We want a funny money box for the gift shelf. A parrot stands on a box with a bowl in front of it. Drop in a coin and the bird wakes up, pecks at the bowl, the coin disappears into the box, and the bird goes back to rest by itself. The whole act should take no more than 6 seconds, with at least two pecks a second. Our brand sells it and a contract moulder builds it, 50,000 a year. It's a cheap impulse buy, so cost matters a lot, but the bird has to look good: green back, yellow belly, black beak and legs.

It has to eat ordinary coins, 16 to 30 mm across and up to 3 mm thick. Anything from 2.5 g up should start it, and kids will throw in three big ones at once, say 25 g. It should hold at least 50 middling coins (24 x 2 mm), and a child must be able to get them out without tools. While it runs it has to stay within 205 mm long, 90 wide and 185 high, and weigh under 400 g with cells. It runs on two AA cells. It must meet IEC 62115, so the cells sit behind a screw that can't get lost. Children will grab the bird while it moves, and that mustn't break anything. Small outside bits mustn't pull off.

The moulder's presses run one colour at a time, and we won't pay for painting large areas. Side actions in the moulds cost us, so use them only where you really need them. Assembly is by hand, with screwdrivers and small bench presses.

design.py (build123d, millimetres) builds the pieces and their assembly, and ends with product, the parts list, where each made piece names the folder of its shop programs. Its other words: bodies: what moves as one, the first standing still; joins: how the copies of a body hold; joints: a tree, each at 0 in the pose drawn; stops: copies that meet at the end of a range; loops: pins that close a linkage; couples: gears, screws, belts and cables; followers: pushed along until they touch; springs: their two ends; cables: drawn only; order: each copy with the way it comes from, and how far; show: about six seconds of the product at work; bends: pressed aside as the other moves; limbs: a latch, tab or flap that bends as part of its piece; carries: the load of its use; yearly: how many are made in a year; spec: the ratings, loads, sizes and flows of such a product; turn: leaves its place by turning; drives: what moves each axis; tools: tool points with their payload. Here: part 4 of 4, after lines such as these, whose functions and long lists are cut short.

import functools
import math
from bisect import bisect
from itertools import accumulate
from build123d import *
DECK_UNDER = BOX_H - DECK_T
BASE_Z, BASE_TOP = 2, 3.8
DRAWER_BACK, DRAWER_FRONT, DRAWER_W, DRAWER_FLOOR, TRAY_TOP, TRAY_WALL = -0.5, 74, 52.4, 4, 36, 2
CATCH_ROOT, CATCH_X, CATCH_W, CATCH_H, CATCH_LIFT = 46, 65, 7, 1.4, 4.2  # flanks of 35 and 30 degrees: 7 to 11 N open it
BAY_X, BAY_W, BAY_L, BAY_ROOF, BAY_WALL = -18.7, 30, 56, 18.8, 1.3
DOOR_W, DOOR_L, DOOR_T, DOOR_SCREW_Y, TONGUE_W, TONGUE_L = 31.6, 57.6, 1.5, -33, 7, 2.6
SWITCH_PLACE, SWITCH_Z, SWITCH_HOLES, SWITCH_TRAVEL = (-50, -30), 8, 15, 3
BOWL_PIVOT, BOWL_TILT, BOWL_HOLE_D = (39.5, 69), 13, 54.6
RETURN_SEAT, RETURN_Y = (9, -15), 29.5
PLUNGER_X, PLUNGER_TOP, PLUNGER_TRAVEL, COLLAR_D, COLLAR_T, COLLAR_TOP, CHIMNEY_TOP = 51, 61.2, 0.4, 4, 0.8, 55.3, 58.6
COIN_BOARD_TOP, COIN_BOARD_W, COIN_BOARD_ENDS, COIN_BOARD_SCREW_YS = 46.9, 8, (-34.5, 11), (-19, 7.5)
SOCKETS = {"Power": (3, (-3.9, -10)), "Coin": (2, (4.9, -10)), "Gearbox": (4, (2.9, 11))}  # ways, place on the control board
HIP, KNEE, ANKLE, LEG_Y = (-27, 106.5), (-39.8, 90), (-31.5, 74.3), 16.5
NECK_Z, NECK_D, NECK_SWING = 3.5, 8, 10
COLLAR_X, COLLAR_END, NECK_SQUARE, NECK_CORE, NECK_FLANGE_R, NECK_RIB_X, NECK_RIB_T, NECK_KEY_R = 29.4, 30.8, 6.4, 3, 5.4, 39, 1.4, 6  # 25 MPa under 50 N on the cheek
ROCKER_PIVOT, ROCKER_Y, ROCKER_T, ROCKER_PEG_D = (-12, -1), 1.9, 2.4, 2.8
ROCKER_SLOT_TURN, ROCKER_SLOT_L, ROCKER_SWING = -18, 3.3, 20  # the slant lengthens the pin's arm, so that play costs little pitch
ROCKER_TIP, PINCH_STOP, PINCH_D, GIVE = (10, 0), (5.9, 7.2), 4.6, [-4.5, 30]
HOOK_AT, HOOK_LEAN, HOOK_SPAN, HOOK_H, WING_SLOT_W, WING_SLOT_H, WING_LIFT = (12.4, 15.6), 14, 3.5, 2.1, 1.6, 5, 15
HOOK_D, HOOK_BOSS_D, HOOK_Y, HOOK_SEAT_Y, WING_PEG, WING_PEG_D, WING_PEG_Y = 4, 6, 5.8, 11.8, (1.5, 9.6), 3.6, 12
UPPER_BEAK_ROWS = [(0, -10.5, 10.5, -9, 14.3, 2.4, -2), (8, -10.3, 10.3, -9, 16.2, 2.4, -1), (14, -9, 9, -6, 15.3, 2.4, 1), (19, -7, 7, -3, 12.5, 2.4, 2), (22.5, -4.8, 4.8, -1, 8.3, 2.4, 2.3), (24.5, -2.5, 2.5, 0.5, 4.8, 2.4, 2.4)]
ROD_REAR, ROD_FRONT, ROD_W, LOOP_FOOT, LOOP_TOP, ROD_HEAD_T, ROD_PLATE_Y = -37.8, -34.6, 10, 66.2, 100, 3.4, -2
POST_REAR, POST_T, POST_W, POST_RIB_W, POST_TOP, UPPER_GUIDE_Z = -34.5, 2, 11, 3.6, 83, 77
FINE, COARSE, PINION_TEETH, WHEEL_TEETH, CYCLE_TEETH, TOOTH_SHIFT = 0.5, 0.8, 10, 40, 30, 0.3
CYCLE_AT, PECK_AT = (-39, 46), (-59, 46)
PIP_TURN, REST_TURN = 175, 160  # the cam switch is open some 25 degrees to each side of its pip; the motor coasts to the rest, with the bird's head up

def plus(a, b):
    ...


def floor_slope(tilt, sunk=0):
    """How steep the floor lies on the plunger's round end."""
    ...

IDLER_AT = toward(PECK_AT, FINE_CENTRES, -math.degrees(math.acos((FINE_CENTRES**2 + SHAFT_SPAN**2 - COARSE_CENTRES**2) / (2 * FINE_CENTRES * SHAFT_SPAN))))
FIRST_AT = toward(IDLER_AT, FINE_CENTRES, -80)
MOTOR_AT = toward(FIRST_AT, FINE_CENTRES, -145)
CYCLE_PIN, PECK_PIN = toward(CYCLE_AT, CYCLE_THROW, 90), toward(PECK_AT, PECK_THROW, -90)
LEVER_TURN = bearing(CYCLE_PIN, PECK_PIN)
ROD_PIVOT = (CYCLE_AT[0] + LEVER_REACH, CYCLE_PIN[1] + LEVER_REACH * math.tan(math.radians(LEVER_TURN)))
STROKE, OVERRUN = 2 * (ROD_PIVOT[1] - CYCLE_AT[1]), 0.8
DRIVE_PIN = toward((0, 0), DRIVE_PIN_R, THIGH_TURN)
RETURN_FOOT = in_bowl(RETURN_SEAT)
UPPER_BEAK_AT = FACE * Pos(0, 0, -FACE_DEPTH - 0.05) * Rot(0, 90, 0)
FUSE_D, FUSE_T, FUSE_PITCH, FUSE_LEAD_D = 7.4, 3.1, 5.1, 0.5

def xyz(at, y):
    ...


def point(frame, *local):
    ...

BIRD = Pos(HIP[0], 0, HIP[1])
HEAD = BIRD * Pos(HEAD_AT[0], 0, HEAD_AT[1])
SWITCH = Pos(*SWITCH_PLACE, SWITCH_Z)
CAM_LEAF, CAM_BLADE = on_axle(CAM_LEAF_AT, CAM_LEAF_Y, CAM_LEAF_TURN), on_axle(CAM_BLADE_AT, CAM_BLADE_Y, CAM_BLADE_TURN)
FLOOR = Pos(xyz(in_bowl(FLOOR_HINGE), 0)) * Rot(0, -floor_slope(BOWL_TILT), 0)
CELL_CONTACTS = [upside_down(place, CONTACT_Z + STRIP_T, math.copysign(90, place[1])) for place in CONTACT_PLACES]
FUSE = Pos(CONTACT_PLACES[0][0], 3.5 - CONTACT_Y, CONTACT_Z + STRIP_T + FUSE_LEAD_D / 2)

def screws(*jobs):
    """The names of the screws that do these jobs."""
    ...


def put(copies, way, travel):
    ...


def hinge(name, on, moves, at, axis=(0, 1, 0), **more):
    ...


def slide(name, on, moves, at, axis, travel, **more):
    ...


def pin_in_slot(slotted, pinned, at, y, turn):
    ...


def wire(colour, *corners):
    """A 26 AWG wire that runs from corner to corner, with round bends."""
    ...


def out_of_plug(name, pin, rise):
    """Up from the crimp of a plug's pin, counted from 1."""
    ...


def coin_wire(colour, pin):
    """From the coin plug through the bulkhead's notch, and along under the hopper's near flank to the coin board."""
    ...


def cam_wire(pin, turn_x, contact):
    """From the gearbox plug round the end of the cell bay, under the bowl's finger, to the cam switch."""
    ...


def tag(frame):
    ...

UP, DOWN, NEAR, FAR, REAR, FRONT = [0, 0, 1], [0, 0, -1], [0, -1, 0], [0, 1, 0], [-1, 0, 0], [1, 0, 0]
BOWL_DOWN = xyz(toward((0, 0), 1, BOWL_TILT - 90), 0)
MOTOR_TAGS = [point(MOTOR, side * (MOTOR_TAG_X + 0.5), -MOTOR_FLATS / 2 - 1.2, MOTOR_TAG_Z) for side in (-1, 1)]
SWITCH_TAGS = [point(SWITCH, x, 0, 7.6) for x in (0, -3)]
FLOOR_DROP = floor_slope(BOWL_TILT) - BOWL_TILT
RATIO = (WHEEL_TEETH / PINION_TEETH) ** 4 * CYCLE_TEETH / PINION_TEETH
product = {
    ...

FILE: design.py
    "joints": [
        hinge("cycle", "frame", "cycle shaft", xyz(CYCLE_AT, 16)),
        hinge("slow gear", "frame", "slow gear", xyz(IDLER_AT, 21)),
        hinge("peck", "frame", "peck crank", xyz(PECK_AT, 16)),
        hinge("idler gear", "frame", "idler gear", xyz(IDLER_AT, 14)),
        hinge("first gear", "frame", "first gear", xyz(FIRST_AT, 11)),
        hinge("rotor", "frame", "rotor", xyz(MOTOR_AT, 0)),
        slide("lift", "frame", "rod", [(ROD_REAR + ROD_FRONT) / 2, 0, UPPER_GUIDE_Z], UP, [-STROKE - OVERRUN, OVERRUN]),
        hinge("lever", "rod", "lever", xyz(ROD_PIVOT, 0)),
        hinge("hips", "rod", "thighs", xyz(HIP, 0)),
        hinge("right knee", "thighs", "right shin", xyz(KNEE, 2 - LEG_Y)),
        hinge("left knee", "thighs", "left shin", xyz(KNEE, LEG_Y - 2)),
        hinge("rocker", "rod", "rocker", xyz(plus(HIP, ROCKER_PIVOT), ROCKER_Y + 1)),
        hinge("pitch", "rod", "breast spring", xyz(HIP, ROCKER_Y + ROCKER_T + 2.7), NEAR),  # the coil rides on the belly's hip boss, and that on the hip pin
        # A hand moves the bird off its driven pitch: down until the beak is on the bowl (further when the head is up), or up into a tall stance
        hinge("give", "breast spring", "bird", xyz(HIP, 0), NEAR, range=GIVE, flexes="Breast spring-1"),
        hinge("neck", "bird", "head", point(BIRD, NECK_RIB_X - 3, 0, NECK_Z), FRONT, range=[-NECK_SWING, NECK_SWING], holds_by="hand"),
        *[hinge(wing, "bird", wing, xyz(plus(HIP, HOOK_AT), side * (HOOK_Y + 2)), range=[0, WING_LIFT], holds_by="hand") for wing, side in (("right wing", -1), ("left wing", 1))],
        hinge("bowl", "frame", "bowl", xyz(BOWL_PIVOT, 0), range=[0, BOWL_TILT]),  # the cam's range; a hand can tip it a degree further, onto the hopper's slot
        slide("coin switch", "frame", "plunger", [PLUNGER_X, 0, CHIMNEY_TOP - 2], DOWN, [0, PLUNGER_TRAVEL], holds_by="load"),
        hinge("bowl floor", "bowl", "bowl floor", point(FLOOR, 0, 0, 0), NEAR,
              range=[round(floor_slope(0) - FLOOR_DROP - 0.5, 1), round(floor_slope(BOWL_TILT, PLUNGER_TRAVEL) - BOWL_TILT - FLOOR_DROP + 0.5, 1)]),
        slide("drawer", "frame", "drawer", [40, 0, DRAWER_FLOOR], FRONT, [0, 76], comes_out=True, after={"drawer catch": CATCH_LIFT}),  # a detent: a pull of about 8 N lifts it
        slide("power", "frame", "knob", point(SWITCH, 0, 0, 1), FRONT, [0, SWITCH_TRAVEL]),
    ],
    "stops": [{"joint": "neck", "at": -NECK_SWING, "between": ["Right head-1", "Neck peg-1"]}, {"joint": "neck", "at": NECK_SWING, "between": ["Left head-1", "Neck peg-1"]},
              *[{"joint": f"{side.lower()} wing", "at": at, "between": [f"{side} wing-1", "Back with tail-1"]} for side in ("Right", "Left") for at in (0, WING_LIFT)],
              {"joint": "bowl", "at": BOWL_TILT, "between": ["Bowl carrier-1", "Box shell-1"]},
              {"joint": "coin switch", "at": 0, "between": ["Coin plunger-1", "Coin hopper-1"]}, {"joint": "coin switch", "at": PLUNGER_TRAVEL, "between": ["Coin plunger-1", "Coin board-1"]},
              {"joint": "drawer", "at": 0, "between": ["Coin drawer-1", "Base-1"]}],
    "loops": [
        pin_in_slot("lever", "cycle shaft", CYCLE_PIN, 0, LEVER_TURN), pin_in_slot("lever", "peck crank", PECK_PIN, 0, LEVER_TURN),
        {"between": ["right shin", "frame"], "at": xyz(ANKLE, -LEG_Y), "axis": FAR}, {"between": ["left shin", "frame"], "at": xyz(ANKLE, LEG_Y), "axis": FAR},
        pin_in_slot("rocker", "thighs", plus(HIP, DRIVE_PIN), ROCKER_Y + 1, ROCKER_SLOT_TURN),
        pin_in_slot("breast spring", "rocker", plus(HIP, ROCKER_TIP), ROCKER_Y + ROCKER_T + 2.7, 0),  # the slot is the spring's two legs, of which one stays on the belly's rib as it gives
    ],
    "couples": [
        {"follows": "slow gear", "drive": "cycle", "ratio": -CYCLE_TEETH / PINION_TEETH, "between": ["Slow gear-1", "Cycle wheel-1"]},
        *[{"follows": follows, "drive": drive, "ratio": -WHEEL_TEETH / PINION_TEETH, "between": between} for follows, drive, between in (
            ("peck", "slow gear", ["Peck gear-1", "Slow gear-1"]), ("idler gear", "peck", ["Fast gear-2", "Peck gear-1"]),
            ("first gear", "idler gear", ["Fast gear-1", "Fast gear-2"]), ("rotor", "first gear", ["Pinion-1", "Fast gear-1"]))],
    ],
    "followers": [{"joint": "bowl", "between": ["Bowl carrier-1", "Cycle cam-1"], "toward": 1}, {"joint": "bowl floor", "between": ["Bowl floor-1", "Coin plunger-1"], "toward": 1}],
    "limbs": [{"name": "drawer catch", "of": "Coin drawer-1", "box": [[CATCH_ROOT, -CATCH_W / 2 - 0.4, 2.3], [CATCH_X + 3, CATCH_W / 2 + 0.4, 6.5]],
               "at": [CATCH_ROOT, 0, DRAWER_FLOOR + TRAY_WALL / 2], "axis": NEAR, "range": [0, CATCH_LIFT]}],
    "bends": [["Switch leaf-1", "Cycle cam-1"]],  # the cam lifts its leaf only at rest
    "springs": [{"copy": "Bowl spring-1", "from": ["bowl", xyz(RETURN_FOOT, RETURN_Y)], "to": ["frame", [RETURN_FOOT[0], RETURN_Y, DECK_UNDER]]},
                {"copy": "Coin spring-1", "from": ["frame", [PLUNGER_X, 0, COIN_BOARD_TOP]], "to": ["plunger", [PLUNGER_X, 0, COLLAR_TOP - COLLAR_T]]}],
    # The motor gives 0.75 mN m at 9700 rpm, through 768:1 at 45% 0.26 N m; the clutch passes 0.08 and slips near 0.1. The cycle asks 0.015.
    "drives": [{"joint": "cycle", "by": ["Motor-1", "Motor shaft-1"], "rated": 0.08, "peak": 0.1, "speed": round(9700 * 6 / RATIO)}],
    # One rail: 3 V from two AA cells, 0.3 A running. Stalled, the motor takes 0.9 to 1.3 A through cells, fuse and wires, which trips the fuse.
    # Plus goes through the fuse and the slide switch, which is the only stop, to the power plug (1 plus, 3 minus) and a transistor against reversed cells.
    # Coin plug: the coin switch passes 3 uA to the gate of the motor's transistor, which stays on 0.7 s after it opens.
    # Gearbox plug: 1 and 2 the motor; 3 and 4 the cam switch, which bridges that transistor until the bird is at rest. No brake or encoder.
    "cables": [
        wire("red", point(FUSE, -FUSE_PITCH, 0.3, 0), [-36, -24, 27], [-48, -29, 24], SWITCH_TAGS[0]),
        wire("red", *out_of_plug("Power", 1, 9), [-52, -31, 28], SWITCH_TAGS[1]),
        wire("black", *out_of_plug("Power", 3, 6), [-14.5, -22, 39], tag(CELL_CONTACTS[1])),
        wire("red", *out_of_plug("Gearbox", 1, 7), [-22, -9, 46], [-66, -17.5, 36], MOTOR_TAGS[0]),
        wire("black", *out_of_plug("Gearbox", 2, 9), [-20, -11, 48], [-52, -18.5, 36], MOTOR_TAGS[1]),
        cam_wire(3, -39, CAM_BLADE), cam_wire(4, -61, CAM_LEAF),
        coin_wire("red", 1), coin_wire("white", 2),
    ],
    "order": [
        put("Base-1", UP, 10), put("Door insert-1", DOWN, 12),
        put(["Cell terminal-1", "Cell terminal-2", "Cell bridge-1"], UP, 45), put(screws("contacts"), UP, 30), put("Fuse-1", UP, 35),
        put(["Slide switch-1", "Switch knob-1"], UP, 50), put(screws("switch"), UP, 50),
        {"group": "control board", "steps": [put("Control board-1", UP, 10), put([f"{name} socket-1" for name in SOCKETS], UP, 10)]},
        put("@control board", UP, 35), put(screws("control board"), UP, 35), put("Power plug-1", UP, 30),
        {"group": "motor", "steps": [put(["Motor-1", "Motor shaft-1"], NEAR, 10), put("Pinion-1", FAR, 10), put("Capacitor-1", UP, 10)]},
        {"group": "peck shaft", "steps": [put("Peck shaft-1", FAR, 10), put("Peck gear-1", FAR, 16)]},
        {"group": "cycle shaft", "steps": [put("Cycle crank-1", FAR, 10), put("Cycle shaft-1", FAR, 15)]},
        {"group": "rod", "steps": [put("Rod-1", FAR, 10), put("Lever-1", FAR, 10), put("Washer screw-3", FAR, 10)]},
        {"group": "gearbox", "steps": [
            put("Gear case-1", FAR, 10), put("@motor", NEAR, 25), put(["Axle-1", "Axle-2"], FAR, 25), put("Fast gear-1", FAR, 22), put("Fast gear-2", FAR, 20), put("@peck shaft", FAR, 30),
            put("Slow gear-1", FAR, 15), put("@cycle shaft", NEAR, 40), put("Clutch spring-1", FAR, 22), put("Cycle wheel-1", FAR, 14), put("Gear cover-1", FAR, 8), put(screws("case"), FAR, 12),
            put("Cycle cam-1", FAR, 10), put("Peck crank-1", NEAR, 15),  # the press jig sets the cam's nose a quarter turn from the cycle crank's pin
            put("Switch blade-1", FAR, 8), put(screws("cam switch")[0], FAR, 12), put("Switch leaf-1", FAR, 8), put(screws("cam switch")[1], FAR, 12),
            put("@rod", NEAR, 30), put("Washer screw-2", NEAR, 25),
            put("Guide post-1", FRONT, 25), put(screws("post"), NEAR, 25), put("Washer screw-1", REAR, 15)]},
        put("@gearbox", UP, 50), put(screws("sole"), DOWN, 12), put("Gearbox plug-1", UP, 40),
        {"group": "hopper", "steps": [put("Coin hopper-1", UP, 10), put("Coin plunger-1", DOWN, 30), put("Coin spring-1", DOWN, 22), put("Coin board-1", DOWN, 15), put(screws("coin board"), DOWN, 20)]},
        put("@hopper", UP, 40), put(screws("hopper"), DOWN, 45), put("Coin plug-1", UP, 40),  # the works are complete and can be tried; no wire goes to the shell
        {"group": "carrier", "steps": [put("Bowl carrier-1", BOWL_DOWN, 10), put("Bowl floor-1", [-v for v in BOWL_DOWN], 15), put("Bowl spring-1", UP, 15)]},
        {"group": "shell", "steps": [
            put("Box shell-1", UP, 10), put(["Near log-1", "Far log-1"], UP, 12), put(screws("logs"), DOWN, 70),
            put("Bowl-1", [-v for v in BOWL_DOWN], 20), put("Bowl bush-1", NEAR, 8), put("Bowl bush-2", FAR, 8), put("Big screw-5", NEAR, 15), put("Big screw-6", FAR, 15),
            {"put": ["@carrier"], "path": [[3 * v for v in BOWL_DOWN], [0, 0, -70]]}, put(screws("carrier"), BOWL_DOWN, 70)]},
        put("@shell", UP, 115), put([f"Big screw-{k}" for k in range(1, 5)], DOWN, 50),
        {"group": "head", "steps": [put("Left head-1", FAR, 10), put(["Upper beak-1", "Lower beak-1", "Neck peg-1"], NEAR, 25), put("Crest-1", NEAR, 25), put("Crest cover-1", NEAR, 25),
                                    put("Right head-1", NEAR, 25), put(screws("head"), NEAR, 15), put("Head plug-1", NEAR, 10)]},
        {"group": "left belly", "steps": [put("Left belly-1", FAR, 10), put("Breast spring-1", NEAR, 14)]},
        put("Rocker-1", FAR, 30), put(["Hip pin-1", "Hip pin-2"], FAR, 40),  # the hip pins go in while their holes are in sight, and carry the belly as it is built
        put("@left belly", FAR, 30), {"put": ["@head"], "path": [[0, -NECK_FLANGE_R - 0.4, 0], [0, 0, 60]]}, put("Right belly-1", NEAR, 30), put(screws("belly"), NEAR, 25),
        put("Back with tail-1", UP, 30), put(screws("near back"), NEAR, 20), put(screws("far back"), FAR, 20), put("Shoulder plug-1", NEAR, 12),
        {"group": "right foot", "steps": [put("Foot-1", UP, 10), put("Right shin-1", UP, 10), put("Ankle pin-1", NEAR, 12)]},
        {"group": "left foot", "steps": [put("Foot-2", UP, 10), put("Left shin-1", UP, 10), put("Ankle pin-2", FAR, 12)]},
        {"put": ["@right foot"], "path": [[0, 0, 5.5], [0, -25, 0]]}, {"put": ["@left foot"], "path": [[0, 0, 5.5], [0, 25, 0]]},
        put("Thigh-1", NEAR, 20), put("Thigh-2", FAR, 20),
        {"put": ["Knee pin-1"], "path": [[0, 5.5, 0], [-40, 0, 0]]}, {"put": ["Knee pin-2"], "path": [[0, -5.5, 0], [-40, 0, 0]]},
        put("Right wing-1", NEAR, 25), put("Left wing-1", FAR, 25),
        put(["Cell-1", "Cell-2"], DOWN, 25),
        {"group": "door", "steps": [put("Battery door-1", DOWN, 10), put("Door screw-1", DOWN, 10), put("Door clip-1", REAR, 8)]},
        {"put": ["@door"], "turn": {"at": [BAY_X, DOOR_L / 2 + 0.7, BASE_TOP + 0.1], "axis": FRONT, "angle": 8}, "path": [[0, -3, -0.4], [0, 0, -12]]},
        put("Coin drawer-1", FRONT, 80),
    ],
    "show": [{"move": {"cycle": REST_TURN}, "seconds": 2.2, "steady": True}, {"move": {"neck": NECK_SWING, "give": GIVE[0], "right wing": WING_LIFT, "left wing": WING_LIFT}, "seconds": 0.3},
             {"move": {"neck": -NECK_SWING, "give": 0, "right wing": 0, "left wing": 0}, "seconds": 0.4}, {"move": {"neck": 0, "coin switch": PLUNGER_TRAVEL}, "seconds": 0.3},
             {"move": {"cycle": 360}, "seconds": 2.6, "steady": True}, {"move": {"coin switch": 0}, "seconds": 0.2}],
    "tools": [{"on": "Upper beak-1", "at": point(HEAD * UPPER_BEAK_AT, UPPER_BEAK_ROWS[-1][0], 0, UPPER_BEAK_ROWS[-1][4] - 0.5), "payload_kg": 0}],  # it pecks, and lifts nothing
    "carries": [{"on": ["Bowl floor-1"], "newtons": 0.25}],  # three large coins
    "spec": {"grams": 327, "volts": 3, "watts": 1.7, "use": "toy"},
}
